**Hand-over after the visit to the clinic and school distributor**

They want a small low-speed benchtop centrifuge for village clinics and school labs, where the present machines are too big, too dear or both. They expect 10,000 a year. It sells at the cheap end, so price decides most orders.

**Tubes.** Six conical 15 ml tubes, 16.9 mm wide and 120 mm long overall, always capped. Caps are up to 23.5 mm wide. Samples are up to 1.2 g/ml.

**Work.** At least 1500 g at the tube's tip, for timed runs of up to 30 minutes. Staff wear gloves, and want to set and read time and speed separately. They also want to see whether it is still turning.

**Balance.** Tubes are matched by eye. It must run with 1 g of difference without walking across a smooth bench, and stop itself if the imbalance is much worse.

**Size.** It is carried between rooms and kept in a cupboard: at most 260 mm wide, 300 mm deep and 200 mm high with everything that sticks out except the mains lead, and 3 kg.

**Safety.** It must not run with the lid off. If the lid can be opened during a run, the rotor must be at rest within 20 s of opening. They will ask for IEC 61010-1 and 61010-2-020.

**Leaks.** Whatever directly holds a tube must come out without tools, and stand bleach and the autoclave at 121 °C. The rest is wiped with 70% ethanol. A leak must not reach the electrics.

**Mains.** 230 V, through a standard detachable lead into an IEC 60320 C14 inlet.

**Our means.** The usual for a small lab equipment maker: machining, sheet metal, plastics and rubber moulding, casting, printing, cable and board assembly, and catalogue suppliers for drives, electronics and fasteners.

The designer's answer:

### What 1500 g asks of the rotor

The sample's acceleration is ω²r. With the tube's tip 98 mm from the axis, 1500 g needs 3700 rpm. I take 4000 rpm (419 rad/s), which gives 419² × 0.0983 / 9.81 = 1760 g, and 1790 g at the tip's outer edge, 100 mm out.

Two loads follow:

- **A full place.** 18 g of sample, about 7 g of tube and 8 g of holder have their centre near 62 mm radius: 0.033 × 0.062 × 419² = 359 N. With the tube leaning 39 degrees, that is 226 N along it and 279 N across. I design for 260 N and 280 N.
- **One gram out of balance.** 0.001 × 0.1 × 419² = 17.5 N, turning 67 times a second.

### Fitting 120 mm tubes into 260 mm

| Option | At the brief's limits | Verdict |
|---|---|---|
| Swing-out tubes | Six 23.5 mm caps lying flat can't come nearer the axis than 20 mm. Tips reach 140 mm, so 280 mm is swept | Too wide |
| Fixed, 25 degrees from the axis | Tip at 31 + 107 × sin 25° = 76 mm: 1360 g at 4000 rpm | Needs 4200 rpm |
| Fixed, 39 degrees | Tip at 98 mm: 1760 g | Chosen |

The leaning tubes leave a hollow in their middle, and the motor stands in it. A belt drive would need a second spindle with bearings and leave that hollow empty, so the rotor sits directly on the motor.

### What comes out for washing

The rotor is 198 mm wide and the opening in the housing 91 mm, so the rotor can't be the part that goes to the autoclave. A wider opening would need a lid about as wide as the machine. Instead, each tube stands in a loose sleeve that lifts out by hand.

The sleeve hangs by a 24 mm collar. The land under it, about 68 mm², carries 260 N at 3.8 MPa. A round trough, which runs some 70 mm along the sleeve's outer side, takes the outward load. The rotor is a 3 mm cone with a skirt, and a 4.2 mm brim keeps the skirt round when only two places are loaded.

### Living with a gram of imbalance

The machine weighs about 2.6 kg. At a friction of 0.5 its feet hold 13 N, less than the 17.5 N that a rigidly mounted motor would pass on. So the motor stands on three rubber mounts, and the feet are suction cups.

I estimate that the drive rocks at about 1100 rpm, so the speed setting skips 950 to 1250 rpm. An accelerometer on the motor's flange stops the run at about 1.5 mm of sway. If that fails, the neck of the spill tray stops the motor's case after 2 mm. The sleeves have more than 5 mm to the tray.

### Keeping leaks from the mains

A bowl surrounds the tubes' path. A lip on the housing hangs 7 mm into it, so drops running down the dome fall inside. The floor falls outward at 20 degrees to a gutter, which drains through a spout that ends below the base. Supply, boards and inlet stay outside the bowl, cooled through slots in the base and rear wall.

### A lid that can't be left off

| Option | For | Against |
|---|---|---|
| Hinged lid with lock | Stays shut until the rotor rests | Hinge, solenoid and latch |
| Loose lid with switch and brake | One moulding and a small switch | Can be lifted over a turning rotor |

Price decided for the loose lid, but the lock that it still lacks brings back the solenoid and latch, so only the hinge is saved. Its round skirt presses the switch however it is turned. The switch feeds the coils of two relays on the power board, so the controller can't override it. A single relay that stuck would keep the motor running with the lid off, so there is one in each motor lead. Each that drops closes the motor on its own brake resistor. Before each start the controller checks that both have dropped, and refuses the run if one sticks. The lid is clear, so the user sees the rotor.

### Power and controls

I estimate 11 W of air drag at top speed. A 40 W, 24 V brushed motor covers this, fed by a bought 50 W supply. Two 28 mm knobs set time and speed; each has its own four-digit display row. A push on a knob starts or stops the run.

### Materials and processes at 10,000 a year

| Piece | Material | Process | What it asks of the shape |
|---|---|---|---|
| Housing | ABS V0 | Injection moulding, three slides | 3 mm wall, 1 degree draft |
| Lid | PC | Injection moulding | Even wall |
| Rotor | PA6-GF30 | Injection moulding, bore drilled | Mould halves meet in the inclined holes, so no slides |
| Sleeves | PP medical | Injection moulding | Tapered bore, gate at the tip |
| Spill tray | PP V0 | Injection moulding | Draft, neck and spout open along the pull |
| Rotor cap; knobs | PP; ABS | Injection moulding | Cored out, crush ribs |
| Hub | Brass C360 | Turning, drilling, milling | Thread relief |
| Base plate, motor flange | Galvanised steel DX51D | Stamping | Holes clear of edges and bends |
| Feet | Rubber NR | Moulded round the bolt | Bolt head buried |
| Foot bolts | Steel C10C | Cold heading | Hexagon head on a neck |
| Overlay, display window | PET | Die cutting | Round corners |
| Two boards | FR4 | Etched and soldered | Plugged leads |

Bought: motor, supply, rubber mounts, accelerometer, encoders, displays, lid switch, power button, fused inlet and fasteners.

### Building it round a trapped rotor

1. Press the earth stud and four standoffs into the base. Fit feet, supply, power board, inlet and mounts.
2. Join flange, sensor, motor and hub, and set them on the mounts.
3. Fit controls and lid switch in the housing. Lay the rotor in the upturned dome, screw the tray over it and snap in the power button.
4. Connect the leads, lower the housing over the motor and fix it with four screws.
5. Through the opening, seat the rotor on the hub, then fit washer, disc spring, nut and cap. The disc spring keeps the rotor clamped as the nylon creeps.
6. Drop in the sleeves and put on the lid.

### Check against the brief

| Target | Verdict |
|---|---|
| Six tubes, caps to 23.5 mm | To be tested with the widest caps: they have 0.5 mm between them when centred, and play in the holes can let them touch at rest |
| 1.2 g/ml samples | To be tested; rotor stress estimated at 26 MPa at worst |
| 1500 g | Met by calculation: 1760 g |
| 30 minutes | The timer sets 0 to 60; heating over a full run is to be tested |
| Gloved setting, separate readings | Met: two knobs, two rows |
| See it turning | Met: clear lid |
| 1 g of imbalance, stop beyond | To be tested; estimated sway up to 1.2 mm while running up, trip at 1.5 mm |
| 260 × 300 × 200 mm | Met: about 232 × 267 × 172 mm over button, knobs and rear screws |
| 3 kg | Met: about 2.6 kg, to be weighed |
| No running without the lid | Not met: assured in normal use by the switch in the relays' circuit, but a fingertip in the opening can defeat it. Before release the skirt's switch must give way to one that answers only to a coded magnet in the lid, which then goes on one way round. Where switch and magnet fit, and what keys the lid, has to be worked out |
| At rest within 20 s | To be tested; estimated 15 s with full tubes and only one of the two brake resistors working |
| Holders out without tools, bleach, 121 °C | Sleeves lift out by hand; repeated cycles to be tested |
| Ethanol wiping | To be tested on ABS and PC. Not met in the bowl: the 198 mm rotor hides it behind the 91 mm opening |
| Leaks kept from electrics | To be tested with water |
| C14 inlet, 230 V | Met |
| IEC 61010-1 and -2-020 | Not shown; the unlocked lid is the main open point |
| Low price | Not costed |

The weak spots are my own trade-offs. The lid has no lock and is held only by its weight, so users must wait until the rotor rests, and containment of a broken tube is unproven. Before release it needs a lock that holds it down until the rotor rests, even in a power cut, and breaking tubes and a rotor at full speed must then show that lid, dome and tray hold the pieces. Where its latch fits beside the rotor, how it stays shut without power and how it is released afterwards have to be worked out. The model doesn't yet have this lock or the coded switch with its magnet. The skipped speeds take away roughly 100 to 170 g. Clearing broken tubes means lifting off the housing and unscrewing the tray from it. So does wiping the bowl after a leak, and it bares the mains parts. Before release the dome must become a piece that comes off by itself while those parts stay covered; how it parts from the housing and how the rotor then comes out have to be worked out.

design.py (build123d, millimetres) builds the pieces and their assembly, and ends with product, the parts list, where each made piece names the folder of its shop programs. Its other words: bodies: what moves as one, the first standing still; joins: how the copies of a body hold; joints: a tree, each at 0 in the pose drawn; after: joints that move first; holds_by: the pair that keeps a setting, or hand, or load; loose: taken away before the rest moves; flexible: thin and springy; stops: copies that meet at the end of a range; followers: pushed along until they touch; order: each copy with the way it comes from, and how far; show: about six seconds of the product at work; along: threaded on before the wire is fixed; bends: pressed aside as the other moves; yearly: how many are made in a year; spec: the ratings, loads, sizes and flows of such a product; harnesses: wires and cables with their ends, holds and runs, cut to length. Part 1 of 2:

FILE: design.py
"""Low-speed benchtop centrifuge: six conical 15 ml tubes at 39 degrees, 4000 rpm, 1790 g."""

from math import cos, radians, sin, tan

from build123d import *


# Housing; heights count from the bench
WIDTH, DEPTH, CORNER = 230, 258, 17
WALL, DRAFT = 3, 1
RIM, SHOULDER, DECK, TOP = 12, 100, 111, 164
BEVEL = 34  # lean of the band between shoulder and deck
DOME_FOOT, DOME_TOP, DOME_ROUND = 104.5, 64.5, 6  # radii
THROAT, THROAT_H = 45.5, 7
CONSOLE_X, CONSOLE_W, CONSOLE_CORNER, CONSOLE_ROUND = 20, 141, 20, 5
CREASE, LEDGE, SLOPE = 37, 79.5, 28
CONSOLE_FRONT = WIDTH / 2 - DEPTH
KNOB_PITCH, KNOB_UP, DISPLAY_UP = 75, 25, 27  # up the slope from the crease
WINDOW, PANE, PANE_PLAY = (33, 21), (39, 27, 0.5), 0.2  # a clear pane under the overlay closes the window
KNOB_CLEAR, NUT_SEAT, BUSH_HOLE = 16, 1, 7.2  # under the knobs
BUTTON_Y, BUTTON_Z, BUTTON_HOLE = -57, 48, 25
BUTTON_KEY = (2, 1.2)  # keeps the switch from turning
BOSS_D, PILOT, PILOT_DEEP = 8.4, 3.5, 32.5  # for 4.2 tapping screws
BOSSES = [(CONSOLE_X + s * 53, -133) for s in (-1, 1)]
REBATE = 1.5  # in the rim, where it stands on the base
REAR_SCREW_X, REAR_SCREW_Z = 45, 27
NOTCH = (33, 42)  # round the inlet
OUTLET, OUTLET_X, OUTLET_Z, OUTLET_PITCH, OUTLETS = (2.5, 16), 78, 78, 6, 5  # warm air leaves the dry side, behind the tray's wall
LIP_T, LIP_LAP, LIP_PLAY = 1.5, 7, 1.2  # drip lip that hangs into the tray
LEAD_SLOT, LEAD_SLOT_Z = 3.4, 104  # in the lip; sealed with glue round the lid switch's lead

# Lid
LID_R, LID_T, LID_RISE, LID_SKIRT, LID_PLAY = 56.5, 2.5, 5, 7.5, 0.3
LID_CAM = (1.3, 1.5)  # leads the skirt in and works the lid switch
LID_KNEE, LID_CROWN = 39.5, 0.8  # the dome's shoulder and the rise within it, which clear the tubes' caps
TAB_W, TAB_REACH, TAB_RISE = 12, 8, 3

# Lid switch: the skirt presses it whichever way the lid is turned
LID_SWITCH, LID_SWITCH_R, LID_SWITCH_TURN = (7, 13.3, 5.3), 52, -60
LID_SWITCH_HOLES, LID_SWITCH_FLANGE = [(1, -10), (1, 10)], 1.5
PLUNGER_D, PLUNGER_OUT, PLUNGER_SPARE = 3, 1.3, 0.8  # its travel with the lid off, and what is left with the lid on

# Rotor; heights count from its floor
FLOOR = 132
PLACES, TILT, MOUTH_R, MOUTH_Z = 6, 39, 31, 14.5
ROTOR_WALL, CONE_DOWN = 3, 4.9  # the cone lies so far below the sleeves' mouths
SKIRT_TOP, SKIRT_END, SKIRT_DOWN = 14.5, 13.5, 76  # from a sleeve's axis, and along it
BRIM, BRIM_T = 99, 4.2  # ring that keeps the skirt round under two tubes
RING_R, RING_H, WASHER_SEAT, ROTOR_BORE = 11.5, 2.3, 9.3, 6.6
ROTOR_WASHER, ROTOR_SPRING, ROTOR_NUT = 1.6, 0.7, 5.2  # heights under the cap
CRADLE_R, CRADLE_WALL, CRADLE_DRAFT, SHUT_OFF, SEAT_WRAP = 10.3, 2.2, 1.5, 3, 50

# Sleeve: hole for a 15 ml tube, 16.9 x 120
BORE_TOP, BORE_END, BORE_DEEP = 17.5, 17.2, 107  # the tube stands on its tip, with its cap 2 clear of the collar
SLEEVE_D, SLEEVE_WALL, COLLAR_D, COLLAR_H, MOUTH_D = 20.4, 1.45, 24, 3.5, 18.6
TIP_R, TIP_H, TIP_FLOOR = 2.7, 21, 2.4  # follows the tube's cone and carries its tip

# Hub
HUB_D, HUB_H, HUB_FLATS, HUB_CHAMFER = 18, 10, 11, 0.5
CONE_FOOT, CONE_TIP, CONE_H, CONE_GAP = 14, 10, 7, 0.5
CONE_PROUD = (CONE_FOOT - CONE_TIP) / CONE_H * CONE_GAP  # on the diameter: the rotor seats on the cone
STUD_D, STUD_L, STUD_PITCH, STUD_CHAMFER, RELIEF_D, RELIEF_L = 6, 14, 1, 0.7, 4.6, 2
SHAFT_D, SHAFT_FLAT, SHAFT_CHAMFER = 6, 5.5, 0.8
SET_SCREW_D, SET_SCREW_L, SET_SCREW_Z = 4, 6, 5
HUB_Z = FLOOR - ROTOR_WALL - CONE_H - CONE_GAP - HUB_H

# Cap, knobs, overlay and feet
CAP_R, CAP_SHOULDER, CAP_DOME, CAP_H, CAP_WALL = 9.6, 6.5, 6.9, 13, 1.5
KNOB_R, KNOB_H, KNOB_GAP, KNOB_WALL, FLUTES, FLUTE_H = 14, 12.5, 1.5, 2, 48, 7.5
OVERLAY_T, OVERLAY_W, OVERLAY_LOW, OVERLAY_HIGH = 0.3, 121.5, 3, 43
FOOT_R, FOOT_H, FOOT_PITCH = 16, 13, 192
ANCHOR_FLATS, ANCHOR_T, ANCHOR_NECK, ANCHOR_DEEP, FOOT_STUD = 14, 2, 8, 3.5, 8  # the bolt's head lies buried in the rubber
CRUSH_R, CRUSH, SOCKET_PLAY = 0.5, 0.15, 0.1  # ribs that the nut or shaft flattens

# Base and what stands on it
SHEET, BEND_R, BASE_GAP, M4_CLEAR, COVER_CLEAR = 1.5, 1.5, 0.5, 4.5, 5
BASE = FOOT_H + SHEET  # its upper face
WING_W, WING_TOP, WING_CORNER, COLLAR_RISE = 120, 56, 8, 1.4  # the bent-up rear wall and its tapped collars
INLET_Z, INLET_CUT = 35, (27.5, 32)  # IEC 60320 C14
VENT = (3, 26)
VENTS = [(-9 + 6 * k, 0) for k in range(4)] + [(-18 + 7 * k, -84) for k in range(9)] + [(-100 + 7 * k, 60) for k in range(6)]
BRIDGE = (20, 4, 3.5)
BRIDGES = [(6, 47, 0), (62, 88, 0), (103, 28, 90), (60, -45, 90)]  # for cable ties: x, y, turn
EARTH, LUG_T, NUT_H = (-26, 95), 0.8, 4.6
BOND_Z = BASE + LUG_T + NUT_H  # the inlet's earth has the first nut to itself
SUPPLY_AT, SUPPLY, SUPPLY_HOLES = (-68.5, -20), (82, 99, 30), (62, 74)
POWER_AT, POWER_BOARD, POWER_HOLES, STANDOFF = (69, 33), (56, 88), (48, 80), 6
MOUNT_R, MOUNT_D, MOUNT_H, MOUNT_PLATE = 31, 15, 15, 1.5  # the drive rocks at 1100 rpm, and next far above top speed; the speed setting skips 950 to 1250
FLANGE_T, FLANGE_LOBE, FLANGE_EYE, MOTOR_SCREW_R = 2, 8, 16, 16
SENSOR, SENSOR_R, SENSOR_TURN, SENSOR_PITCH, SENSOR_TONGUE = (16, 21), 29, -60, 15, (37, 30)  # imbalance sensor, on the flange
MOTOR_D, MOTOR_L, SHAFT_L = 45, 77, 17.5
FLANGE_Z = BASE + MOUNT_H
MOTOR_Z = FLANGE_Z + FLANGE_T

# Spill tray: a guard bowl that hangs in the housing and parts the rotor's chamber from the electrics
TRAY_Z, TRAY_TOP, TRAY_T, TRAY_R, TRAY_ROUND, TRAY_FALL = 52, 92, 2, 110.3, 12, 20
GUTTER_R = TRAY_R - TRAY_ROUND
NECK_Z, SWAY = 100, 2  # its neck stops the swaying motor before anything that spins can touch
EAR_R, EAR_W, EARS = 119, 14, 4
DRAIN_TURN, DRAIN_D, DRAIN_Z = 245, 10, 8  # the spout ends below the base

# Control board and its parts
PCB_T, PCB_CORNER, CONTROL_BOARD = 1.6, 2, (94, 34)
LINK = ["+5V", "GND", "PWM", "TACH", "SENSE", "SHAKE", "BEEP", "LID", "RUN"]  # the cable between the boards
ENCODER_H, ENCODER_LUG = 6.5, 5.6
ENCODER_PINS = [(-2.5, -7.5), (0, -7.5), (2.5, -7.5), (-2.5, 7), (2.5, 7)]
ENCODER_ROOM, ENCODER_ROOF, ENCODER_FLOOR, KNOB_PUSH = 10.2, -1, -5.2, 0.5  # heights count from the encoder's seat
SNAP_D, SNAP_T, SNAP_RISE, SNAP_LEDGE = 10, 0.09, 0.3, 0.4  # the push switch's snap dome
PIP_D, PIP_PRELOAD = 1.5, 0.03  # the shaft's end presses the dome
DETENTS, WHEEL_R, WHEEL_ROOT = 20, 3.5, 3.2  # star wheel on the shaft
LEAF, LEAF_Y, LEAF_PLAY, NOSE_R = (11.2, 0.2, 2.5), 3.65, 0.1, 0.5  # detent spring; its nose is drawn into the wheel by its preload
LEAF_Z = ENCODER_ROOF - KNOB_PUSH - LEAF[2] / 2
DISPLAY, DISPLAY_PITCH, DISPLAY_PINS = (32.2, 10, 7), 10.2, (2.54, 7.62, 6, 2)
BOARD_DOWN, DISPLAY_DOWN = WALL + ENCODER_H, PANE[2] + PANE_PLAY  # from the console's face to theirs

ON = (Align.CENTER, Align.CENTER, Align.MIN)
UNDER = (Align.CENTER, Align.CENTER, Align.MAX)


def lean(height, angle=DRAFT):
    return height * tan(radians(angle))


def side(z):
    """Half the housing's width at a height."""
    return WIDTH / 2 - lean(z - RIM)


def along(out, down):
    """Radius and height on the rotor of a point outside a sleeve's axis and below its mouth."""
    c, s = cos(radians(TILT)), sin(radians(TILT))
    return MOUTH_R + out * c + down * s, MOUTH_Z + out * s - down * c


def near(shape, *points):
    return [shape.vertices().sort_by_distance((*point, 0))[0] for point in points]


def polar(radius, angle):
    return radius * cos(radians(angle)), radius * sin(radians(angle))


def wall_plane(origin, x, y):
    """On a drafted wall that faces (x, y), with its own y upward."""
    return Plane(origin, x_dir=(-y, x, 0), z_dir=(x, y, lean(1)))


PANEL = Plane((CONSOLE_X, CONSOLE_FRONT + lean(CREASE - RIM), CREASE), x_dir=(1, 0, 0), z_dir=(0, -1, lean(1, SLOPE)))
BUTTON_WALL = wall_plane((side(BUTTON_Z), BUTTON_Y, BUTTON_Z), 1, 0)
REAR_WALL = wall_plane((0, side(REAR_SCREW_Z), REAR_SCREW_Z), 0, 1)
WING = REAR_WALL.offset(-WALL)
MOUTH = Plane((MOUTH_R, 0, MOUTH_Z), x_dir=(1, 0, lean(1, TILT)), z_dir=(-lean(1, TILT), 0, 1))
SHUT_R, SHUT_Z = along(CRADLE_R, COLLAR_H)
SHUT = Plane((SHUT_R, 0, SHUT_Z), z_dir=(1, 0, -lean(1, SHUT_OFF)))  # where the mould's halves meet in a cradle
KNOBS = [(s * KNOB_PITCH / 2, KNOB_UP) for s in (-1, 1)]
DISPLAYS = [(0, DISPLAY_UP + s * DISPLAY_PITCH / 2) for s in (1, -1)]
REAR_SCREWS = [(s * REAR_SCREW_X, 0) for s in (-1, 1)]
INLET = (0, INLET_Z - REAR_SCREW_Z)
BEND_Y = side(BASE + BEND_R) - WALL - SHEET - BEND_R  # where the base's flat ends
HUB_BORE = MOTOR_Z + MOTOR_L + SHAFT_L - HUB_Z - lean(SHAFT_CHAMFER, 20)  # the shaft's end bears on the bore's cone
LID_SWITCH_AT = Rot(Z=LID_SWITCH_TURN) * Pos(LID_SWITCH_R, 0, TOP - WALL - LID_SWITCH[2])
TRAY_SCREWS, DRAIN = [polar(EAR_R, 45 + 360 / EARS * k) for k in range(EARS)], polar(GUTTER_R, DRAIN_TURN)


def shell(inset):
    """The housing's outer body, less an even skin."""
    with BuildPart() as console:
        with BuildSketch(Plane.XY.offset(RIM)):
            with Locations((CONSOLE_X, CONSOLE_FRONT + inset)):
                RectangleRounded(CONSOLE_W - 2 * inset, 80, CONSOLE_CORNER - inset, align=(Align.CENTER, Align.MIN))
        extrude(amount=LEDGE - inset - RIM, taper=DRAFT)
        split(bisect_by=PANEL.offset(-inset), keep=Keep.BOTTOM)
        face, ledge = console.faces().filter_by(PANEL)[0], console.faces().sort_by(Axis.Z)[-1]
        fillet({*face.edges(), *ledge.edges()}, CONSOLE_ROUND - inset)
    with BuildPart() as body:
        with BuildSketch(Plane.XY.offset(RIM)):
            RectangleRounded(WIDTH - 2 * inset, WIDTH - 2 * inset, CORNER - inset)
        shoulder = SHOULDER - lean(inset, BEVEL / 2)
        extrude(amount=shoulder - RIM, taper=DRAFT)
        extrude(body.faces().sort_by(Axis.Z)[-1], amount=DECK - inset - shoulder, taper=BEVEL)
        fillet(body.edges().filter_by(Plane.XY).filter_by_position(Axis.Z, shoulder - 1, DECK), 1.5)
        with BuildSketch(Plane.XZ) as dome:
            crown = (DOME_TOP - inset / 2, TOP - inset)
            Polygon((0, DECK - inset), (DOME_FOOT - inset / 2, DECK - inset), crown, (0, TOP - inset), align=None)
            fillet(near(dome.sketch_local, crown), DOME_ROUND - inset)
        revolve()
        add(console.part)
    return body.part


def panel_holes(reach):
    """Window, pane's seat, knob holes and nut seats; level for the mould's slide, and so taller by the slope of the wall."""
    with BuildPart() as holes:
        with BuildSketch(PANEL.offset(-WALL)):
            with Locations((0, DISPLAY_UP + lean(WALL, SLOPE) / 2)):
                Rectangle(WINDOW[0], WINDOW[1] + lean(WALL, SLOPE))
            skew = lean(WALL - NUT_SEAT, SLOPE)
            with Locations(*[(x, y + skew / 2) for x, y in KNOBS]):
                SlotCenterToCenter(skew, BUSH_HOLE, rotation=90)
        with BuildSketch(PANEL.offset(-PANE[2])):
            with Locations((0, DISPLAY_UP + lean(PANE[2], SLOPE) / 2)):
                Rectangle(PANE[0] + 2 * PANE_PLAY, PANE[1] + 2 * PANE_PLAY + lean(PANE[2], SLOPE))
        with BuildSketch(PANEL.offset(-NUT_SEAT)):
            with Locations(*KNOBS):
                Circle(KNOB_CLEAR / 2)
        extrude(amount=reach, dir=(0, -1, 0))
    return holes.part


def button_hole(reach):
    with BuildPart() as hole:
        with BuildSketch(BUTTON_WALL.offset(-WALL - 1)):
            Circle(BUTTON_HOLE / 2)
            with Locations((0, -BUTTON_HOLE / 2)):
                Rectangle(BUTTON_KEY[0] + 0.2, 2 * BUTTON_KEY[1])
        extrude(amount=reach, dir=(1, 0, 0))
    return hole.part


def rear_holes(reach):
    with BuildPart() as holes:
        with BuildSketch(WING.offset(-1)):
            with Locations(*REAR_SCREWS):
                Circle(COVER_CLEAR / 2)
            with Locations(*[(s * OUTLET_X, OUTLET_Z - REAR_SCREW_Z) for s in (-1, 1)]):
                with GridLocations(OUTLET_PITCH, 0, OUTLETS, 1):
                    SlotOverall(OUTLET[1], OUTLET[0], rotation=90)
            with Locations((0, RIM - REAR_SCREW_Z - 1)):
                Rectangle(NOTCH[0], NOTCH[1] + 1, align=ON[1:])
        extrude(amount=reach, dir=(0, 1, 0))
    return holes.part


def plunger_slot():
    """Through the front of the throat's wall."""
    with BuildPart() as slot:
        with BuildSketch(Plane.XY.offset(TOP - THROAT_H)):
            with PolarLocations(THROAT + 1, 1, LID_SWITCH_TURN):
                Rectangle(6, PLUNGER_D + 1)
        extrude(amount=THROAT_H - WALL, taper=3)
        with Locations((0, 0, TOP - THROAT_H)):
            Cone(THROAT, THROAT + lean(THROAT_H), THROAT_H, align=ON, mode=Mode.SUBTRACT)
    return slot.part


def make_housing():
    with BuildPart() as lip:
        with BuildSketch(Plane.XZ):
            low, outer = TRAY_TOP - LIP_LAP, TRAY_R - TRAY_T - LIP_PLAY - lean(LIP_LAP, DRAFT / 2)
            grow = lean(DECK - low, DRAFT / 2)
            Polygon((outer - LIP_T, low), (outer - 0.6, low), (outer, low + 1.5), (outer + grow, DECK), (outer - LIP_T - grow, DECK), align=None)
        revolve()
        with BuildSketch(Plane.XY.offset(LEAD_SLOT_Z)):
            with PolarLocations(outer, 1, LID_SWITCH_TURN):
                Rectangle(6, LEAD_SLOT)
        extrude(amount=low - LEAD_SLOT_Z, taper=-DRAFT / 2, mode=Mode.SUBTRACT)
    with BuildPart() as inside:
        with BuildSketch(Plane.XY.offset(BASE)):
            with Locations(*BOSSES):
                Circle(BOSS_D / 2)
        extrude(amount=DECK - BASE, taper=-DRAFT / 2)
        with Locations(*[(x, y, TRAY_TOP) for x, y in TRAY_SCREWS]):
            Cone(BOSS_D / 2, BOSS_D / 2 + lean(DECK - TRAY_TOP), DECK - TRAY_TOP, align=ON)
        with Locations(LID_SWITCH_AT), Locations(*LID_SWITCH_HOLES):  # for 2.2 tapping screws
            Cone(2.3, 2.4, LID_SWITCH[2] + 1, align=ON)
        add(lip.part)
        add(shell(WALL / 2), mode=Mode.INTERSECT)
        with Locations(*[(x, y, BASE) for x, y in BOSSES]):
            Cone(PILOT / 2, PILOT / 2 - lean(PILOT_DEEP, 0.55), PILOT_DEEP, align=ON, mode=Mode.SUBTRACT)
    with BuildPart() as rebate:
        add(shell(WALL - REBATE))
        split(bisect_by=Plane.XY.offset(BASE), keep=Keep.BOTTOM)
    with BuildPart() as housing:
        add(shell(0))
        add([shell(WALL), rebate.part], mode=Mode.SUBTRACT)
        add(inside.part)
        with Locations((0, 0, TOP - THROAT_H)):
            Cone(THROAT + WALL - 0.5, THROAT + WALL - 0.3, THROAT_H - 1, align=ON)
            Cone(THROAT, THROAT + lean(THROAT_H), THROAT_H, align=ON, mode=Mode.SUBTRACT)
        fillet(housing.edges().group_by(Axis.Z)[-1].sort_by(SortBy.RADIUS)[0], WALL)
        add([panel_holes(10), button_hole(10), rear_holes(10), plunger_slot()], mode=Mode.SUBTRACT)
        with Locations(*[(x, y, TRAY_TOP) for x, y in TRAY_SCREWS]):
            deep = DECK - WALL - TRAY_TOP + 0.5
            Cone(PILOT / 2, PILOT / 2 - lean(deep, 0.55), deep, align=ON, mode=Mode.SUBTRACT)
        with Locations(LID_SWITCH_AT), Locations(*LID_SWITCH_HOLES):
            Cone(0.9, 0.84, LID_SWITCH[2] + 0.5, align=ON, mode=Mode.SUBTRACT)
    return housing.part


TAB_LINE = [(LID_R - 3, 0), (LID_R - 0.5, 0), (LID_R + 4, TAB_RISE), (LID_R + TAB_REACH, TAB_RISE - 0.7)]  # the finger tab's underside


def make_lid():
    plug = THROAT - LID_PLAY
    waist = plug - lean(LID_SKIRT - LID_CAM[1])
    with BuildPart() as tab:
        with BuildSketch(Plane.YZ) as hook:
            (root, _), _, (knee, high), (tip, low) = TAB_LINE
            Polygon(*TAB_LINE, (tip, low + 2), (knee - 0.8, high + 2), (root, 1), align=None)
            fillet(near(hook.sketch_local, (knee - 0.8, high + 2)), 4)
        extrude(amount=TAB_W / 2, both=True)
        with BuildSketch():
            with Locations((0, tip)):
                RectangleRounded(TAB_W, 30, 4, align=(Align.CENTER, Align.MAX))
        extrude(amount=10, taper=DRAFT, mode=Mode.INTERSECT)
    with BuildPart() as lid:
        with BuildSketch(Plane.XZ) as section:
            with BuildLine():
                inner, under, over = plug - LID_T + 0.5, LID_RISE + 0.5, LID_RISE + LID_T
                knees = [(LID_KNEE - 0.5, under - LID_CROWN), (LID_KNEE, over - LID_CROWN)]
                Polyline(knees[1], (plug, LID_T), (LID_R - 0.05, LID_T), (LID_R, 0), (plug, 0), (waist, LID_CAM[1] - LID_SKIRT), (waist - LID_CAM[0], -LID_SKIRT),
                         (inner + lean(LID_SKIRT), -LID_SKIRT), (inner, 0.7), knees[0])
                TangentArc((0, under), knees[0], tangent=(1, 0))
                Line((0, under), (0, over))
                TangentArc((0, over), knees[1], tangent=(1, 0))
            make_face()
            fillet(near(section.sketch_local, *knees), 14)
            fillet(near(section.sketch_local, (LID_R, LID_T)), 1.2)
            fillet(near(section.sketch_local, (waist, LID_CAM[1] - LID_SKIRT), (inner, 0.7)), 0.7)
        revolve()
        add(tab.part)
    return lid.part


def rotor_line(depth):
    """Floor's edge, rim and skirt's end, so deep under the rotor's upper face."""
    r, z = along(0, CONE_DOWN + depth)
    end_r, end_z = along(SKIRT_END, SKIRT_DOWN)
    return [(r - (z + depth) / tan(radians(TILT)), -depth), along(SKIRT_TOP - depth, CONE_DOWN + depth), (end_r - 0.5 * depth, end_z - depth)]


def under_rotor():
    """All that lies below the middle of the rotor's wall."""
    with BuildPart() as under:
        with BuildSketch(Plane.XZ):
            line = rotor_line(ROTOR_WALL / 2)
            Polygon((0, -ROTOR_WALL / 2), *line, (line[-1][0], -60), (0, -60), align=None)
        revolve()
    return under.part


def cradle_section(radius, back, draft):
    """Round toward the rotor's axis, with leaning sides and a flat back."""
    with BuildSketch() as section:
        with BuildLine():
            wide = radius + lean(back, draft)
            ThreePointArc((0, radius), (-radius, 0), (0, -radius))
            Polyline((0, -radius), (back, -wide), (back, wide), (0, radius))
        make_face()
    return section.sketch


def rotor_hole():
    """A sleeve's hole, as far as it can be seen from above."""
    with BuildPart() as hole:
        with BuildSketch(MOUTH.offset(5)):
            add(cradle_section(CRADLE_R, 2 * CRADLE_R, CRADLE_DRAFT))
        extrude(amount=-SKIRT_DOWN)
        split(bisect_by=SHUT, keep=Keep.BOTTOM)
    return hole.part


def rotor_channel():
    with BuildSketch() as seat:  # round, so that the sleeve isn't flattened
        x, y = polar(CRADLE_R, SEAT_WRAP)
        Polygon((x, y), (x, -y), (CRADLE_R + 1, -y - 1), (CRADLE_R + 1, y + 1), align=None)
        Circle(CRADLE_R, mode=Mode.SUBTRACT)
    with BuildPart() as channel:  # the rest of the hole, under the skirt
        with BuildSketch(MOUTH):
            add(cradle_section(CRADLE_R, CRADLE_R, -CRADLE_DRAFT))
            add(seat.sketch, mode=Mode.SUBTRACT)
            with Locations((-2, 0)):
                Rectangle(20, 30, align=(Align.MAX, Align.CENTER))
            with Locations((-1, 0)):
                Rectangle(2, 2 * CRADLE_R)
        extrude(amount=-SKIRT_DOWN - 10)
        split(bisect_by=SHUT, keep=Keep.TOP)
    return channel.part


def make_rotor():
    with BuildPart() as cradle:
        with BuildSketch(MOUTH.offset(-CONE_DOWN - 1)):
            add(cradle_section(CRADLE_R + CRADLE_WALL, SKIRT_TOP, CRADLE_DRAFT))
        extrude(amount=CONE_DOWN + 3 - SKIRT_DOWN)
        add(under_rotor(), mode=Mode.INTERSECT)
    with BuildPart() as seat:  # flat land under the collar
        with BuildSketch(MOUTH.offset(-COLLAR_H)):
            Circle(COLLAR_D / 2 - 0.1)
        extrude(amount=3, dir=(0, 0, -1))
    with BuildPart() as socket:  # takes the hub's cone and flats
        with Locations((0, 0, -ROTOR_WALL)):
            Cone(CONE_FOOT / 2, CONE_TIP / 2, CONE_H, align=UNDER)
            Box(CONE_FOOT, HUB_FLATS + 0.2, CONE_H, align=UNDER, mode=Mode.INTERSECT)
    with BuildPart() as rotor:
        with BuildSketch(Plane.XZ) as section:
            upper, lower = rotor_line(0), rotor_line(ROTOR_WALL)
            upper[2] = upper[2][0] - lean(BRIM_T - ROTOR_WALL, TILT), lower[2][1] + BRIM_T
            bore, neck, foot = ROTOR_BORE / 2, CONE_FOOT / 2 + 2.8, -ROTOR_WALL - CONE_H
            Polygon((bore, 0), (WASHER_SEAT, 0), (WASHER_SEAT + 0.1, RING_H), (RING_R - 0.1, RING_H), (RING_R, 0), *upper, (BRIM - 0.1, upper[-1][1]), (BRIM, lower[-1][1]),
                    *lower[::-1], (neck + 0.2, -ROTOR_WALL), (neck, foot), (bore, foot), align=None)
            fillet(near(section.sketch_local, upper[1]), 4)
            fillet(near(section.sketch_local, upper[2], lower[0], lower[2]), 3)
            fillet(near(section.sketch_local, (RING_R, RING_H), (neck, -ROTOR_WALL), lower[1]), 1.2)
        revolve()
        add(socket.part, mode=Mode.SUBTRACT)
        with PolarLocations(0, PLACES):
            add(cradle.part)
            add(seat.part)
            add(rotor_hole(), mode=Mode.SUBTRACT)
            add(rotor_channel(), mode=Mode.SUBTRACT)
    return rotor.part


def make_sleeve():
    inner, outer = BORE_END / 2, BORE_END / 2 + SLEEVE_WALL
    knee, end = TIP_H - BORE_DEEP, -BORE_DEEP - TIP_FLOOR
    with BuildPart() as sleeve:
        with BuildSketch(Plane.XZ) as section:
            Polygon((0, -BORE_DEEP), (0, end), (TIP_R + 1.2, end), (outer, knee - 0.5), (SLEEVE_D / 2, -COLLAR_H), (COLLAR_D / 2, -COLLAR_H), (COLLAR_D / 2, 0), (MOUTH_D / 2, 0),
                    (MOUTH_D / 2 - 0.1, 0.6 - COLLAR_H), (BORE_TOP / 2, -COLLAR_H), (inner, knee), (TIP_R, -BORE_DEEP), align=None)
            fillet(near(section.sketch_local, (outer, knee), (inner, knee)), 10)
            fillet(near(section.sketch_local, (TIP_R + 1.2, end)), 3)
            fillet(near(section.sketch_local, (COLLAR_D / 2, 0)), 1.5)
            fillet(near(section.sketch_local, (MOUTH_D / 2, 0), (TIP_R, -BORE_DEEP)), 0.8)
            fillet(near(section.sketch_local, (COLLAR_D / 2, -COLLAR_H)), 0.3)
        revolve()
    return sleeve.part


def make_hub():
    top = HUB_H + CONE_H  # the cone ends short of its socket's floor
    with BuildPart() as hub:
        Cylinder(HUB_D / 2, HUB_H, align=ON)
        chamfer(hub.edges().filter_by(GeomType.CIRCLE), HUB_CHAMFER)
        with BuildPart(mode=Mode.PRIVATE) as cone:
            with Locations((0, 0, HUB_H)):
                Cone((CONE_FOOT + CONE_PROUD) / 2, (CONE_TIP + CONE_PROUD) / 2, CONE_H, align=ON)
                Box(HUB_D, HUB_FLATS, CONE_H, align=ON, mode=Mode.INTERSECT)
        add(cone.part)
        with BuildSketch(Plane.XZ):
            r, end = STUD_D / 2, top + STUD_L
            Polygon((0, top), (RELIEF_D / 2, top), (RELIEF_D / 2, top + RELIEF_L), (r, top + RELIEF_L), (r, end - STUD_CHAMFER), (r - STUD_CHAMFER, end), (0, end), align=None)
        revolve()
        with BuildSketch(Plane.XZ):
            Polygon((0, 0), (SHAFT_D / 2, 0), (SHAFT_D / 2, HUB_BORE), (0, HUB_BORE + lean(SHAFT_D / 2, 20)), align=None)
        revolve(mode=Mode.SUBTRACT)
        with BuildSketch(Plane.YZ):
            with Locations((0, SET_SCREW_Z)):
                Circle(SET_SCREW_D / 2)
        extrude(amount=HUB_D, mode=Mode.SUBTRACT)
    return hub.part


def crush_rib(high):
    """Stands on its pointed end, which leads the nut or shaft in."""
    with BuildPart() as rib:
        Cone(CRUSH_R - CRUSH - SOCKET_PLAY, CRUSH_R, 1, align=ON)
        with Locations((0, 0, 1)):
            Cylinder(CRUSH_R, high - 1, align=ON)
    return rib.part


def make_rotor_cap():
    ceiling = CAP_SHOULDER - CAP_WALL
    with BuildPart() as cap:
        with BuildSketch(Plane.XZ) as section:
            with BuildLine():
                inner = CAP_DOME - CAP_WALL
                Polyline((CAP_DOME, CAP_SHOULDER), (CAP_R - 0.4, CAP_SHOULDER), (CAP_R, 0), (CAP_R - CAP_WALL + 0.2, 0), (CAP_R - CAP_WALL, ceiling), (CAP_DOME, ceiling), (CAP_DOME - 0.1, 0), (4.5, 0), (4.5, ceiling), (inner - 0.5, ceiling), (inner - 0.6, CAP_SHOULDER + 0.2))
                TangentArc((0, CAP_H - CAP_WALL), (inner - 0.6, CAP_SHOULDER + 0.2), tangent=(1, 0))
                Line((0, CAP_H - CAP_WALL), (0, CAP_H))
                TangentArc((0, CAP_H), (CAP_DOME, CAP_SHOULDER), tangent=(1, 0))
            make_face()
            fillet(near(section.sketch_local, (CAP_R, CAP_SHOULDER)), 1.2)
        revolve()
        with BuildSketch():  # grips an M6 nut, 10 across its flats
            RegularPolygon(5 + SOCKET_PLAY, 6, major_radius=False)
        extrude(amount=ceiling, taper=0.6, mode=Mode.SUBTRACT)
        with PolarLocations(5 - CRUSH + CRUSH_R, 6, 30):
            add(crush_rib(ceiling))
    return cap.part


def d_section(diameter, flat):
    with BuildSketch() as section:
        Circle(diameter / 2)
        with Locations((0, flat - diameter / 2)):
            Rectangle(diameter, diameter, align=(Align.CENTER, Align.MIN), mode=Mode.SUBTRACT)
    return section.sketch


def make_knob():
    r, ceiling = KNOB_R - 0.5, KNOB_H - KNOB_WALL
    with BuildPart() as knob:
        with BuildSketch(Plane.XZ) as section:
            with BuildLine():
                Polyline((0, KNOB_H - 0.5), (0, ceiling), (r - KNOB_WALL - 0.3, ceiling), (r - KNOB_WALL, 0), (r, 0), (r - 0.15, FLUTE_H + 1), (r - 0.3, KNOB_H),
                         (r - 2.3, KNOB_H), (r - 2.6, KNOB_H - 0.2), (7.5, KNOB_H - 0.2), (6, KNOB_H - 0.5), (0, KNOB_H - 0.5))
            make_face()
            fillet(near(section.sketch_local, (r, KNOB_H), (r - KNOB_WALL, ceiling)), 1)
        revolve()
        with PolarLocations(r - 0.15, FLUTES):
            Cone(0.65, 0.5, FLUTE_H, align=ON)
        with Locations((0, 0, ceiling)):
            Cone(4.5, 4.65, 6.5, align=UNDER)
        with BuildSketch(Plane.XY.offset(ceiling)):  # grips a 6 mm shaft with a 4.5 flat
            add(d_section(6 + SOCKET_PLAY, 4.5 + SOCKET_PLAY))
        extrude(amount=-ceiling, mode=Mode.SUBTRACT)
        with Locations((0, 0, ceiling - 6)):
            with PolarLocations(3 - CRUSH + CRUSH_R, 2, 225, 180):
                add(crush_rib(6))
            with Locations((0, 1.5 - CRUSH + CRUSH_R)):
                add(crush_rib(6))
    return knob.part


def make_overlay():
    half, low, high = OVERLAY_W / 2, OVERLAY_LOW, OVERLAY_HIGH
    with BuildPart() as overlay:
        with BuildSketch() as outline:
            with BuildLine():
                Polyline((0, high), (half, high), (half, KNOB_UP + 6))
                TangentArc((half, KNOB_UP + 6), (half - 5.5, low), tangent=(0, -1))
                Line((half - 5.5, low), (0, low))
                mirror(about=Plane.YZ)
            make_face()
            fillet(near(outline.sketch_local, (half, high), (-half, high)), 3)
            fillet(near(outline.sketch_local, (half - 5.5, low), (5.5 - half, low)), 8.5)
            with Locations((0, DISPLAY_UP)):
                RectangleRounded(*WINDOW, 0.5, mode=Mode.SUBTRACT)
            with Locations(*KNOBS):
                Circle(KNOB_CLEAR / 2, mode=Mode.SUBTRACT)
        extrude(amount=OVERLAY_T)
    return overlay.part


def make_display_window():
    with BuildPart() as pane:
        with BuildSketch():
            RectangleRounded(*PANE[:2], 1)
        extrude(amount=PANE[2])
    return pane.part


def make_foot_bolt():
    with BuildPart() as bolt:
        Cylinder(2, FOOT_STUD, align=UNDER)  # M4
        chamfer(bolt.edges().sort_by(Axis.Z)[0], 0.5)
        Cylinder(ANCHOR_NECK / 2, ANCHOR_DEEP, align=ON)
        with BuildSketch(Plane.XY.offset(ANCHOR_DEEP)):
            RegularPolygon(ANCHOR_FLATS / 2, 6, major_radius=False)
        extrude(amount=ANCHOR_T)
    return bolt.part


def make_foot():
    with BuildPart() as foot:
        with BuildSketch(Plane.XZ) as section:
            with BuildLine():
                Polyline((0, 4.5), (0, FOOT_H), (FOOT_R - 1.5, FOOT_H), (FOOT_R - 1, 3), (FOOT_R, 1), (FOOT_R, 0), (FOOT_R - 1.5, 0))
                TangentArc((0, 4.5), (FOOT_R - 1.5, 0), tangent=(1, 0))  # suction cup
            make_face()
            fillet(near(section.sketch_local, (FOOT_R, FOOT_H)), 2)
        revolve()
        with Locations(FOOT_BOLT):
            add(make_foot_bolt(), mode=Mode.SUBTRACT)
    return foot.part


def base_outline():
    """The flat part of the base plate."""
    inset = WALL - REBATE + BASE_GAP
    with BuildSketch() as outline:
        with Locations((0, BEND_Y)):
            RectangleRounded(WIDTH - 2 * inset, WIDTH / 2 - inset + BEND_Y, CORNER - inset, align=(Align.CENTER, Align.MAX))
        with Locations((CONSOLE_X, CONSOLE_FRONT + inset)):
            RectangleRounded(CONSOLE_W - 2 * inset, 80, CONSOLE_CORNER - inset, align=(Align.CENTER, Align.MIN))
        fillet(near(outline.sketch_local, *[(CONSOLE_X + s * (CONSOLE_W / 2 - inset), inset - WIDTH / 2) for s in (-1, 1)]), 1.5)
    return outline.sketch


def grid(centre, pitch):
    return [(centre[0] + i * pitch[0] / 2, centre[1] + j * pitch[1] / 2) for i in (-1, 1) for j in (-1, 1)]


def ring(radius, start=0):
    return [polar(radius, start + a) for a in (0, 120, 240)]


FEET, MOUNTS, MOTOR_SCREWS = grid((0, 0), (FOOT_PITCH, FOOT_PITCH)), ring(MOUNT_R), ring(MOTOR_SCREW_R, 60)
SUPPLY_SCREWS, STANDOFFS = grid(SUPPLY_AT, SUPPLY_HOLES), grid(POWER_AT, POWER_HOLES)
SENSOR_AT = Rot(Z=SENSOR_TURN) * Pos(SENSOR_R, 0, FLANGE_Z + STANDOFF)
SENSOR_SCREWS = [tuple((SENSOR_AT * Pos(Y=s * SENSOR_PITCH / 2)).position)[:2] for s in (-1, 1)]
CLINCH_HOLE = 4.2  # for an M3 standoff
BASE_HOLES = {M4_CLEAR: FEET + MOUNTS, COVER_CLEAR: BOSSES, 3.4: SUPPLY_SCREWS, CLINCH_HOLE: STANDOFFS, 4: [EARTH], DRAIN_D + 2 * TRAY_T + 1: [DRAIN]}
FOOT_BOLT = Location((0, 0, FOOT_H), (180, 0, 0))  # its neck bears on the base, so that the nut clamps steel


def make_base_plate():
    wing = Plane(WING.origin - Vector(0, 0, FOOT_H), x_dir=WING.x_dir, z_dir=WING.z_dir)
    length, wide, high = BRIDGE
    with BuildPart() as bridge:
        with BuildSketch(Plane.XZ):
            with Locations((0, SHEET)):
                Trapezoid(length + lean(SHEET, 22.5), high, 45, align=ON[1:])
            Rectangle(length, SHEET, align=ON[1:])
            Trapezoid(length - lean(SHEET, 22.5), high, 45, align=ON[1:], mode=Mode.SUBTRACT)
        extrude(amount=wide / 2, both=True)
    with BuildPart() as base:
        with BuildSketch():
            add(base_outline())
            for diameter, places in BASE_HOLES.items():
                with Locations(*places):
                    Circle(diameter / 2, mode=Mode.SUBTRACT)
            with Locations(*VENTS):
                SlotOverall(VENT[1], VENT[0], rotation=90, mode=Mode.SUBTRACT)
        extrude(amount=SHEET)
        with Locations(*[Location((x, y), turn) for x, y, turn in BRIDGES]):
            Box(length, wide, SHEET, align=ON, mode=Mode.SUBTRACT)
            add(bridge.part)
        with BuildSketch(Plane.XZ.offset(-BEND_Y)):
            Rectangle(WING_W, SHEET, align=(Align.CENTER, Align.MIN))
        revolve(axis=Axis((0, BEND_Y, SHEET + BEND_R), (1, 0, 0)), revolution_arc=90 + DRAFT)
        extrude(base.faces().filter_by(GeomType.PLANE).sort_by_distance((0, BEND_Y + BEND_R + SHEET / 2, SHEET + BEND_R))[0], amount=WING_TOP - BASE - BEND_R)
        fillet(base.edges().filter_by_position(Axis.Z, WING_TOP - BASE, WING_TOP).group_by(SortBy.LENGTH)[0], WING_CORNER)
        with BuildSketch(wing):
            with Locations(*REAR_SCREWS):
                Circle(2 + SHEET / 2)
        extrude(amount=-SHEET - COLLAR_RISE)
        with BuildSketch(wing):
            with Locations(*REAR_SCREWS):
                Circle(2)
            with Locations(INLET):
                RectangleRounded(*INLET_CUT, 1.5)
        extrude(amount=-2 * SHEET, mode=Mode.SUBTRACT)
    return base.part


def make_motor_flange():
    with BuildPart() as flange:
        with BuildSketch() as outline:
            RegularPolygon(MOUNT_R + 2 * FLANGE_LOBE, 3)
            fillet(outline.vertices(), FLANGE_LOBE)
            with PolarLocations(0, 1, SENSOR_TURN):
                RectangleRounded(*SENSOR_TONGUE, 4, align=(Align.MIN, Align.CENTER))
            fillet(near(outline.sketch_local, *[polar(SENSOR_R, SENSOR_TURN + s * 30) for s in (-1, 1)]), 3)
            with Locations(*SENSOR_SCREWS):
                Circle(CLINCH_HOLE / 2, mode=Mode.SUBTRACT)
            with Locations(*MOUNTS, *MOTOR_SCREWS):
                Circle(M4_CLEAR / 2, mode=Mode.SUBTRACT)
            Circle(FLANGE_EYE / 2, mode=Mode.SUBTRACT)  # clears the motor's rear bearing
        extrude(amount=FLANGE_T)
    return flange.part


def tray_room(inset):
    """All that the tray's dry face holds, less an even skin."""
    def floor(r):
        return r, TRAY_Z + TRAY_ROUND - (TRAY_ROUND - inset) / cos(radians(TRAY_FALL)) + lean(GUTTER_R - r, TRAY_FALL)

    neck, rim = MOTOR_D / 2 + SWAY + inset, TRAY_R - inset
    knee, gutter = floor(neck + 1), floor(rim - lean(TRAY_TOP - floor(rim)[1], DRAFT / 2))
    with BuildPart() as room:
        with BuildSketch(Plane.XZ) as section:
            Polygon((neck, NECK_Z), knee, gutter, (rim, TRAY_TOP), (GUTTER_R, TRAY_TOP), (MOTOR_D, NECK_Z), align=None)
            fillet(near(section.sketch_local, knee, gutter), TRAY_ROUND - inset)
        revolve()
    return room.part


def drain(inset):
    with BuildPart() as spout:
        with Locations((*DRAIN, DRAIN_Z)):
            r, high = DRAIN_D / 2 + TRAY_T - inset, TRAY_Z + TRAY_ROUND / 2 - DRAIN_Z
            Cone(r - lean(high, 0.6), r, high, align=ON)
    return spout.part


def make_spill_tray():
    with BuildPart() as tray:
        with BuildSketch(Plane.XY.offset(TRAY_TOP)):
            with PolarLocations(EAR_R - EAR_W / 2, EARS, 45):
                SlotCenterToCenter(EAR_W, EAR_W)
            with Locations(*TRAY_SCREWS):
                Circle(COVER_CLEAR / 2, mode=Mode.SUBTRACT)
        extrude(amount=-TRAY_T)
        add([tray_room(0), drain(0)])
        add([tray_room(TRAY_T), drain(TRAY_T)], mode=Mode.SUBTRACT)
    return tray.part


def make_control_board():
    with BuildPart() as board:
        with BuildSketch():
            RectangleRounded(*CONTROL_BOARD, PCB_CORNER)
            with GridLocations(KNOB_PITCH, 0, 2, 1):
                with Locations(*ENCODER_PINS):
                    Circle(0.5, mode=Mode.SUBTRACT)
                with GridLocations(2 * ENCODER_LUG, 0, 2, 1):
                    SlotOverall(2.8, 1.5, rotation=90, mode=Mode.SUBTRACT)
            with Locations(*[(x, y - KNOB_UP) for x, y in DISPLAYS]):
                with GridLocations(*DISPLAY_PINS):
                    Circle(0.4, mode=Mode.SUBTRACT)
        extrude(amount=PCB_T)
    return board.part


def make_power_board():
    with BuildPart() as board:
        with BuildSketch():
            RectangleRounded(*POWER_BOARD, PCB_CORNER)
            with GridLocations(*POWER_HOLES, 2, 2):
                Circle(1.6, mode=Mode.SUBTRACT)
        extrude(amount=PCB_T)
    return board.part


# Bought parts


def make_motor():
    with BuildPart() as motor:
        Cylinder(MOTOR_D / 2, MOTOR_L, align=ON)
        chamfer(motor.edges().filter_by(GeomType.CIRCLE), 1)
        Cylinder(10, MOTOR_L + 2, align=ON)
        with Locations((0, 0, MOTOR_L - 12)):
            Cylinder(SHAFT_D / 2 + 0.03, 20, align=ON, mode=Mode.SUBTRACT)
        with Locations(*MOTOR_SCREWS):
            Cylinder(2, 8, align=ON, mode=Mode.SUBTRACT)
    return motor.part


def make_motor_shaft():
    with BuildPart() as shaft:
        with Locations((0, 0, SHAFT_L)):
            Cylinder(SHAFT_D / 2 - 0.005, SHAFT_L + 11.9, align=UNDER)
        chamfer(shaft.edges().sort_by(Axis.Z)[-1], SHAFT_CHAMFER)
        with Locations((SHAFT_FLAT, 0, SHAFT_L)):
            Box(SHAFT_D, SHAFT_D, 12, align=UNDER, mode=Mode.SUBTRACT)
    return shaft.part


def make_isolator_rubber():
    with BuildPart() as rubber:
        Cylinder(MOUNT_D / 2, MOUNT_H - 2 * MOUNT_PLATE)
    return rubber.part


def make_isolator_stud():
    with BuildPart() as stud:
        Cylinder(MOUNT_D / 2 - 0.3, MOUNT_PLATE, align=ON)
        Cylinder(2, 10, align=UNDER)
    return stud.part


SCREW_IN, WASHER_T = 2, 0.5  # the supply's screws may enter it by 2 mm at most
TERMINAL_H = 17
TERMINALS = [(-4.75 + 9.5 * k, SUPPLY[1] / 2 - 9.5) for k in range(5)]  # L, N, earth, minus, plus

def make_supply():
    wide, long, high = SUPPLY
    with BuildPart() as supply:
        Box(wide, long, 1.5, align=ON)
        with Locations((0, -8.5)):
            Box(wide, long - 17, high, align=ON)
        with Locations((0, -8.5, high)):
            with GridLocations(8, 8, 8, 8):
                Cylinder(2.5, 2, mode=Mode.SUBTRACT)
        with Locations(*TERMINALS):
            Box(9.5, 15, TERMINAL_H, align=ON)
            Cylinder(3.3, TERMINAL_H + 2.5, align=ON)
            with GridLocations(9.5, 0, 2, 1):
                Box(1.5, 15, 25, align=ON)
        with GridLocations(*SUPPLY_HOLES, 2, 2):
            Cylinder(1.5, SCREW_IN + 1, align=ON, mode=Mode.SUBTRACT)
    return supply.part


def make_terminal_cover():
    with BuildPart() as cover:
        with Locations((TERMINALS[2][0], SUPPLY[1] / 2, SUPPLY[2] - 0.5)):
            Box(49, 16.7, 1.2, align=(Align.CENTER, Align.MAX, Align.MAX))
            Box(49, 1.2, 7, align=(Align.CENTER, Align.MAX, Align.MAX))
    return cover.part


INLET_DEEP, INLET_TABS = 24, [(-7, 3), (7, 3), (0, 7)]  # L, N, earth


def make_inlet():
    wide, high = INLET_CUT
    with BuildPart() as inlet:
        with BuildSketch():
            RectangleRounded(31, 36, 2)
        extrude(amount=3)
        with BuildSketch():
            RectangleRounded(wide - 0.4, high - 0.4, 2.3)
        extrude(amount=-INLET_DEEP)
        with BuildSketch(Plane.XY.offset(3)):
            Polygon((-12.3, -3.3), (12.3, -3.3), (12.3, 8.3), (7.3, 13.3), (-7.3, 13.3), (-12.3, 8.3), align=None)
        extrude(amount=-16.5, mode=Mode.SUBTRACT)
        with Locations(*[(x, y, -14) for x, y in INLET_TABS]):
            Box(2, 4, 12.5, align=ON)
            Box(0.8, 6.3, 18, align=UNDER)
        with Locations((*INLET_TABS[2], -14)):  # IEC 60320: earth leads by 3
            Box(2, 4, 15.5, align=ON)
        with BuildSketch(Plane.XZ):  # snaps behind the sheet
            Polygon((wide / 2 - 0.5, -SHEET - 0.1), (wide / 2 + 1, -SHEET - 0.1), (wide / 2 - 0.5, -SHEET - 7), align=None)
            mirror(about=Plane.YZ)
        extrude(amount=4, both=True)
        with BuildSketch(Plane.XY.offset(3)):  # drawer for a T2 A fuse, 5 x 20
            with Locations((0, -10.2)):
                Rectangle(24, 8)
                Rectangle(23, 7, mode=Mode.SUBTRACT)
        extrude(amount=-1.5, mode=Mode.SUBTRACT)
    return inlet.part


SWITCH_DEEP, BUTTON_TABS, BUTTON_TRAVEL = 17, [(-4, 0), (4, 0)], 2.5


def make_power_switch():
    r = BUTTON_HOLE / 2 - 0.1
    with BuildPart() as switch:
        Cylinder(15, 2, align=ON)
        fillet(switch.edges().sort_by(Axis.Z)[-1], 1.5)
        Cylinder(r, SWITCH_DEEP, align=UNDER)
        with Locations((0, -r)):
            Box(BUTTON_KEY[0], 2 * BUTTON_KEY[1], 2 * WALL, align=UNDER)
        with BuildSketch(Plane.XZ):  # snaps behind the wall
            Polygon((r - 1, -WALL - 0.05), (r + 0.7, -WALL - 0.05), (r - 0.3, -12), (r - 1, -12), align=None)
            mirror(about=Plane.YZ)
        extrude(amount=2.5, both=True)
        with Locations((0, 0, -3 - BUTTON_TRAVEL)):
            Cylinder(10.6, 10, align=ON, mode=Mode.SUBTRACT)
        with Locations(*[(x, y, -SWITCH_DEEP) for x, y in BUTTON_TABS]):
            Box(0.8, 4.8, 8, align=UNDER)
    return switch.part


def make_power_button():
    with BuildPart() as button:
        with Locations((0, 0, -3)):
            Cylinder(10.5, 5, align=ON)
        fillet(button.edges().sort_by(Axis.Z)[-1], 0.5)
        with Locations((0, 0, 2)):
            Cone(7.5, 8, 0.4, align=UNDER, mode=Mode.SUBTRACT)
    return button.part


def make_lid_switch():
    deep, wide, high = LID_SWITCH
    with BuildPart() as switch:
        with BuildSketch():
            RectangleRounded(deep, 2 * LID_SWITCH_HOLES[1][1] + 5, 1)
            with Locations(*LID_SWITCH_HOLES):
                Circle(1.2, mode=Mode.SUBTRACT)
        extrude(amount=-LID_SWITCH_FLANGE)
        Box(deep, wide, high - 0.1, align=ON)
        with Locations((-deep / 2, 0, high / 2)):
            Cylinder(PLUNGER_D / 2 + 0.05, 2 * (4 + PLUNGER_SPARE), rotation=(0, 90, 0), mode=Mode.SUBTRACT)
    return switch.part


def make_lid_plunger():
    skirt = THROAT - LID_PLAY - lean(WALL + LID_SWITCH[2] / 2) - LID_SWITCH_R
    with BuildPart() as plunger:
        with BuildSketch(Plane.XY.offset(LID_SWITCH[2] / 2)) as section:
            with Locations((skirt, 0)):
                Rectangle(4 - LID_SWITCH[0] / 2 - skirt, PLUNGER_D / 2, align=(Align.MIN, Align.MIN))
            fillet(near(section.sketch_local, (skirt, PLUNGER_D / 2)), PLUNGER_D / 2 - 0.1)
        revolve(axis=Axis((0, 0, LID_SWITCH[2] / 2), (1, 0, 0)))
    return plunger.part


def make_imbalance_sensor():
    with BuildPart() as sensor:
        with BuildSketch():
            with Locations((SENSOR[0] / 2 - 3, 0)):
                RectangleRounded(*SENSOR, 1)
            with GridLocations(0, SENSOR_PITCH, 1, 2):
                Circle(1.6, mode=Mode.SUBTRACT)
        extrude(amount=PCB_T)
        with Locations((4, 0, PCB_T)):
            Box(4, 4, 1.5, align=ON)
        with Locations((SENSOR[0] - 3, 0, PCB_T)):
            Box(4, 8, 3, align=(Align.MAX, Align.CENTER, Align.MIN))
    return sensor.part


def make_encoder():
    with BuildPart() as encoder:
        Box(12, 13.2, ENCODER_H, align=UNDER)
        Cylinder(3.5, 5, align=ON)
        with Locations((0, 0, ENCODER_FLOOR)):
            Cylinder(2.55, 12, align=ON, mode=Mode.SUBTRACT)
            Box(ENCODER_ROOM, ENCODER_ROOM, ENCODER_ROOF - ENCODER_FLOOR, align=ON, mode=Mode.SUBTRACT)
            Cylinder(SNAP_D / 2 - SNAP_LEDGE, PIP_PRELOAD + KNOB_PUSH - SNAP_RISE, align=UNDER, mode=Mode.SUBTRACT)  # the dome snaps onto this well's floor; its contacts are not drawn
        with Locations((0, LEAF_Y + LEAF[1], LEAF_Z)):  # seats for the detent spring's ends
            Box(*[size + LEAF_PLAY for size in LEAF], align=(Align.CENTER, Align.MAX, Align.CENTER), mode=Mode.SUBTRACT)
        with Locations((0, 0, 1.5 - ENCODER_H)):
            with GridLocations(2 * ENCODER_LUG, 0, 2, 1):
                Box(0.6, 2.1, 4.5, align=UNDER)
            with Locations(*ENCODER_PINS):
                Box(0.8, 2.2, 0.4)
                Box(0.8, 0.4, 4.5, align=UNDER)
    return encoder.part


def make_encoder_shaft():
    with BuildPart() as shaft:
        with BuildSketch(Plane.XY.offset(ENCODER_ROOF)):  # the wheel is one with the shaft
            Polygon(*[polar(WHEEL_R if k % 2 else WHEEL_ROOT, 180 / DETENTS * k) for k in range(2 * DETENTS)], align=None)
        extrude(amount=-LEAF[2] - KNOB_PUSH)
        Cylinder(PIP_D / 2, PIP_PRELOAD - ENCODER_FLOOR - SNAP_RISE - SNAP_T, align=UNDER)
        with Locations((0, 0, -2.5)):
            Cylinder(2.5, 9, align=ON)
        with Locations((0, 0, 15)):
            Cylinder(3, 9.4, align=UNDER)
        with Locations((0, 4.5, 15)):
            Box(6, 6, 7, align=UNDER, mode=Mode.SUBTRACT)
    return shaft.part


def make_snap_dome():
    with BuildPart() as dome:
        with BuildSketch(Plane.XZ):
            with BuildLine():
                for z in (0, SNAP_T):
                    TangentArc((0, z + SNAP_RISE), (SNAP_D / 2, z), tangent=(1, 0))
                Line((0, SNAP_RISE), (0, SNAP_RISE + SNAP_T))
                Line((SNAP_D / 2, 0), (SNAP_D / 2, SNAP_T))
            make_face()
        revolve()
    return dome.part


def make_detent_spring():
    """A strip that lies in both walls of the encoder, with a nose that rides on the star wheel."""
    long, thick, wide = LEAF
    with BuildPart() as leaf:
        with BuildSketch():
            Rectangle(long, thick, align=ON[1:])
            Circle(NOSE_R)
            Circle(NOSE_R - thick, mode=Mode.SUBTRACT)
        extrude(amount=wide / 2, both=True)
        split(bisect_by=Plane.XZ.offset(-thick))
    return leaf.part


def make_display_segments():
    """Four slanted digits with points and a colon, on a common back."""
    with BuildPart() as segments:
        with BuildSketch(Plane.XY.offset(-1)):
            with GridLocations(7.8, 0, 4, 1):
                with Locations(*[(lean(y, 8), y) for y in (-3.3, 0, 3.3)]):
                    Rectangle(2.6, 0.6)
                with Locations(*[(x + lean(y, 8), y) for x in (-1.8, 1.8) for y in (-1.65, 1.65)]):
                    Rectangle(0.6, 2.6, rotation=-8)
                with Locations((2.5, -3.3)):
                    Rectangle(0.6, 0.6)
            with Locations(*[(lean(y, 8), y) for y in (-1.3, 1.3)]):
                Rectangle(0.6, 0.6)
        extrude(amount=1)
        with Locations((0, 0, -1)):
            Box(DISPLAY[0] - 1.6, DISPLAY[1] - 2, 1, align=UNDER)
    return segments.part


def make_display():
    with BuildPart() as display:
        Box(*DISPLAY, align=UNDER)
        add(make_display_segments(), mode=Mode.SUBTRACT)
        with Locations((0, 0, -DISPLAY[2])):
            legs = BOARD_DOWN - DISPLAY_DOWN - DISPLAY[2]
            with GridLocations(*DISPLAY_PINS):
                Cylinder(0.25, legs + PCB_T + 1.5, align=UNDER)
            with GridLocations(20, 0, 2, 1):
                Box(2, DISPLAY[1], legs, align=UNDER)
    return display.part


def screw(d, length, head, high, point=0):
    with BuildPart() as part:
        Cylinder(head / 2, high, align=ON)
        fillet(part.edges().sort_by(Axis.Z)[-1], high / 2)
        with Locations((0, 0, high)):
            Box(0.55 * head, 0.2 * d, high, mode=Mode.SUBTRACT)
            Box(0.2 * d, 0.55 * head, high, mode=Mode.SUBTRACT)
        Cylinder(d / 2, length - point, align=UNDER)
        if point:
            with Locations((0, 0, -length)):
                Cone(0.4, d / 2, point, align=ON)
    return part.part


def nut(d, flats, high, flange=0):
    with BuildPart() as part:
        with BuildSketch():
            RegularPolygon(flats / 2, 6, major_radius=False)
        extrude(amount=high)
        if flange:
            Cylinder(flange / 2, 1, align=ON)
        Cylinder(d / 2, high, align=ON, mode=Mode.SUBTRACT)
    return part.part


def tube(bore, d, high):
    with BuildPart() as part:
        Cylinder(d / 2, high, align=ON)
        if bore:
            Cylinder(bore / 2, high, align=ON, mode=Mode.SUBTRACT)
    return part.part


def make_set_screw():
    with BuildPart() as set_screw:
        Cylinder(SET_SCREW_D / 2, SET_SCREW_L, align=UNDER)
        chamfer(set_screw.edges().sort_by(Axis.Z)[0], 0.5)
        with BuildSketch():
            RegularPolygon(1, 6, major_radius=False)
        extrude(amount=-2, mode=Mode.SUBTRACT)
    return set_screw.part


def at(places, z, flip=False):
    return [Location((x, y, z), (180 * flip, 0, 0)) for x, y in places]


def on(plane, places, z=0):
    return [plane.location * Pos(x, y, z) for x, y in places]


ROTOR = Pos(Z=FLOOR)
SLEEVES = [ROTOR * Rot(Z=360 / PLACES * k) * MOUTH.location for k in range(PLACES)]
POWER_Z = FOOT_H + STANDOFF

if __name__ == "__main__":
    sleeve, knob, foot, foot_bolt = make_sleeve(), make_knob(), make_foot(), make_foot_bolt()
    encoder, encoder_shaft, display, segments = make_encoder(), make_encoder_shaft(), make_display(), make_display_segments()
    snap_dome, detent_spring = make_snap_dome(), make_detent_spring()
    rubber, stud, flange_nut = make_isolator_rubber(), make_isolator_stud(), nut(4, 7, NUT_H, 10)
    m3x4, m3x6, m4x8, tapping = screw(3, 4, 5.6, 2.4), screw(3, 6, 5.6, 2.4), screw(4, 8, 8, 3.1), screw(4.2, 16, 8, 3.5, 3.4)
    assembly = Compound(children=[
        Location() * make_housing(),  # Housing-1
        Pos(Z=TOP) * make_lid(),  # Lid-1
        ROTOR * make_rotor(),  # Rotor-1
        *[place * sleeve for place in SLEEVES],  # Sleeve
        Pos(Z=HUB_Z) * make_hub(),  # Hub-1
        Pos(SHAFT_FLAT - SHAFT_D / 2 + SET_SCREW_L, 0, HUB_Z + SET_SCREW_Z) * Rot(Y=90) * make_set_screw(),  # Set screw-1
        ROTOR * tube(6.4, 18, ROTOR_WASHER),  # Rotor washer-1
        ROTOR * Pos(Z=ROTOR_WASHER) * tube(6.2, 12.5, ROTOR_SPRING),  # Disc spring-1
        ROTOR * Pos(Z=ROTOR_WASHER + ROTOR_SPRING) * nut(STUD_D, 10, ROTOR_NUT),  # Rotor nut-1
        ROTOR * Pos(Z=RING_H + 0.2) * make_rotor_cap(),  # Rotor cap-1
        Pos(Z=MOTOR_Z) * make_motor(),  # Motor-1
        Pos(Z=MOTOR_Z + MOTOR_L) * make_motor_shaft(),  # Motor shaft-1
        Pos(Z=FLANGE_Z) * make_motor_flange(),  # Motor flange-1
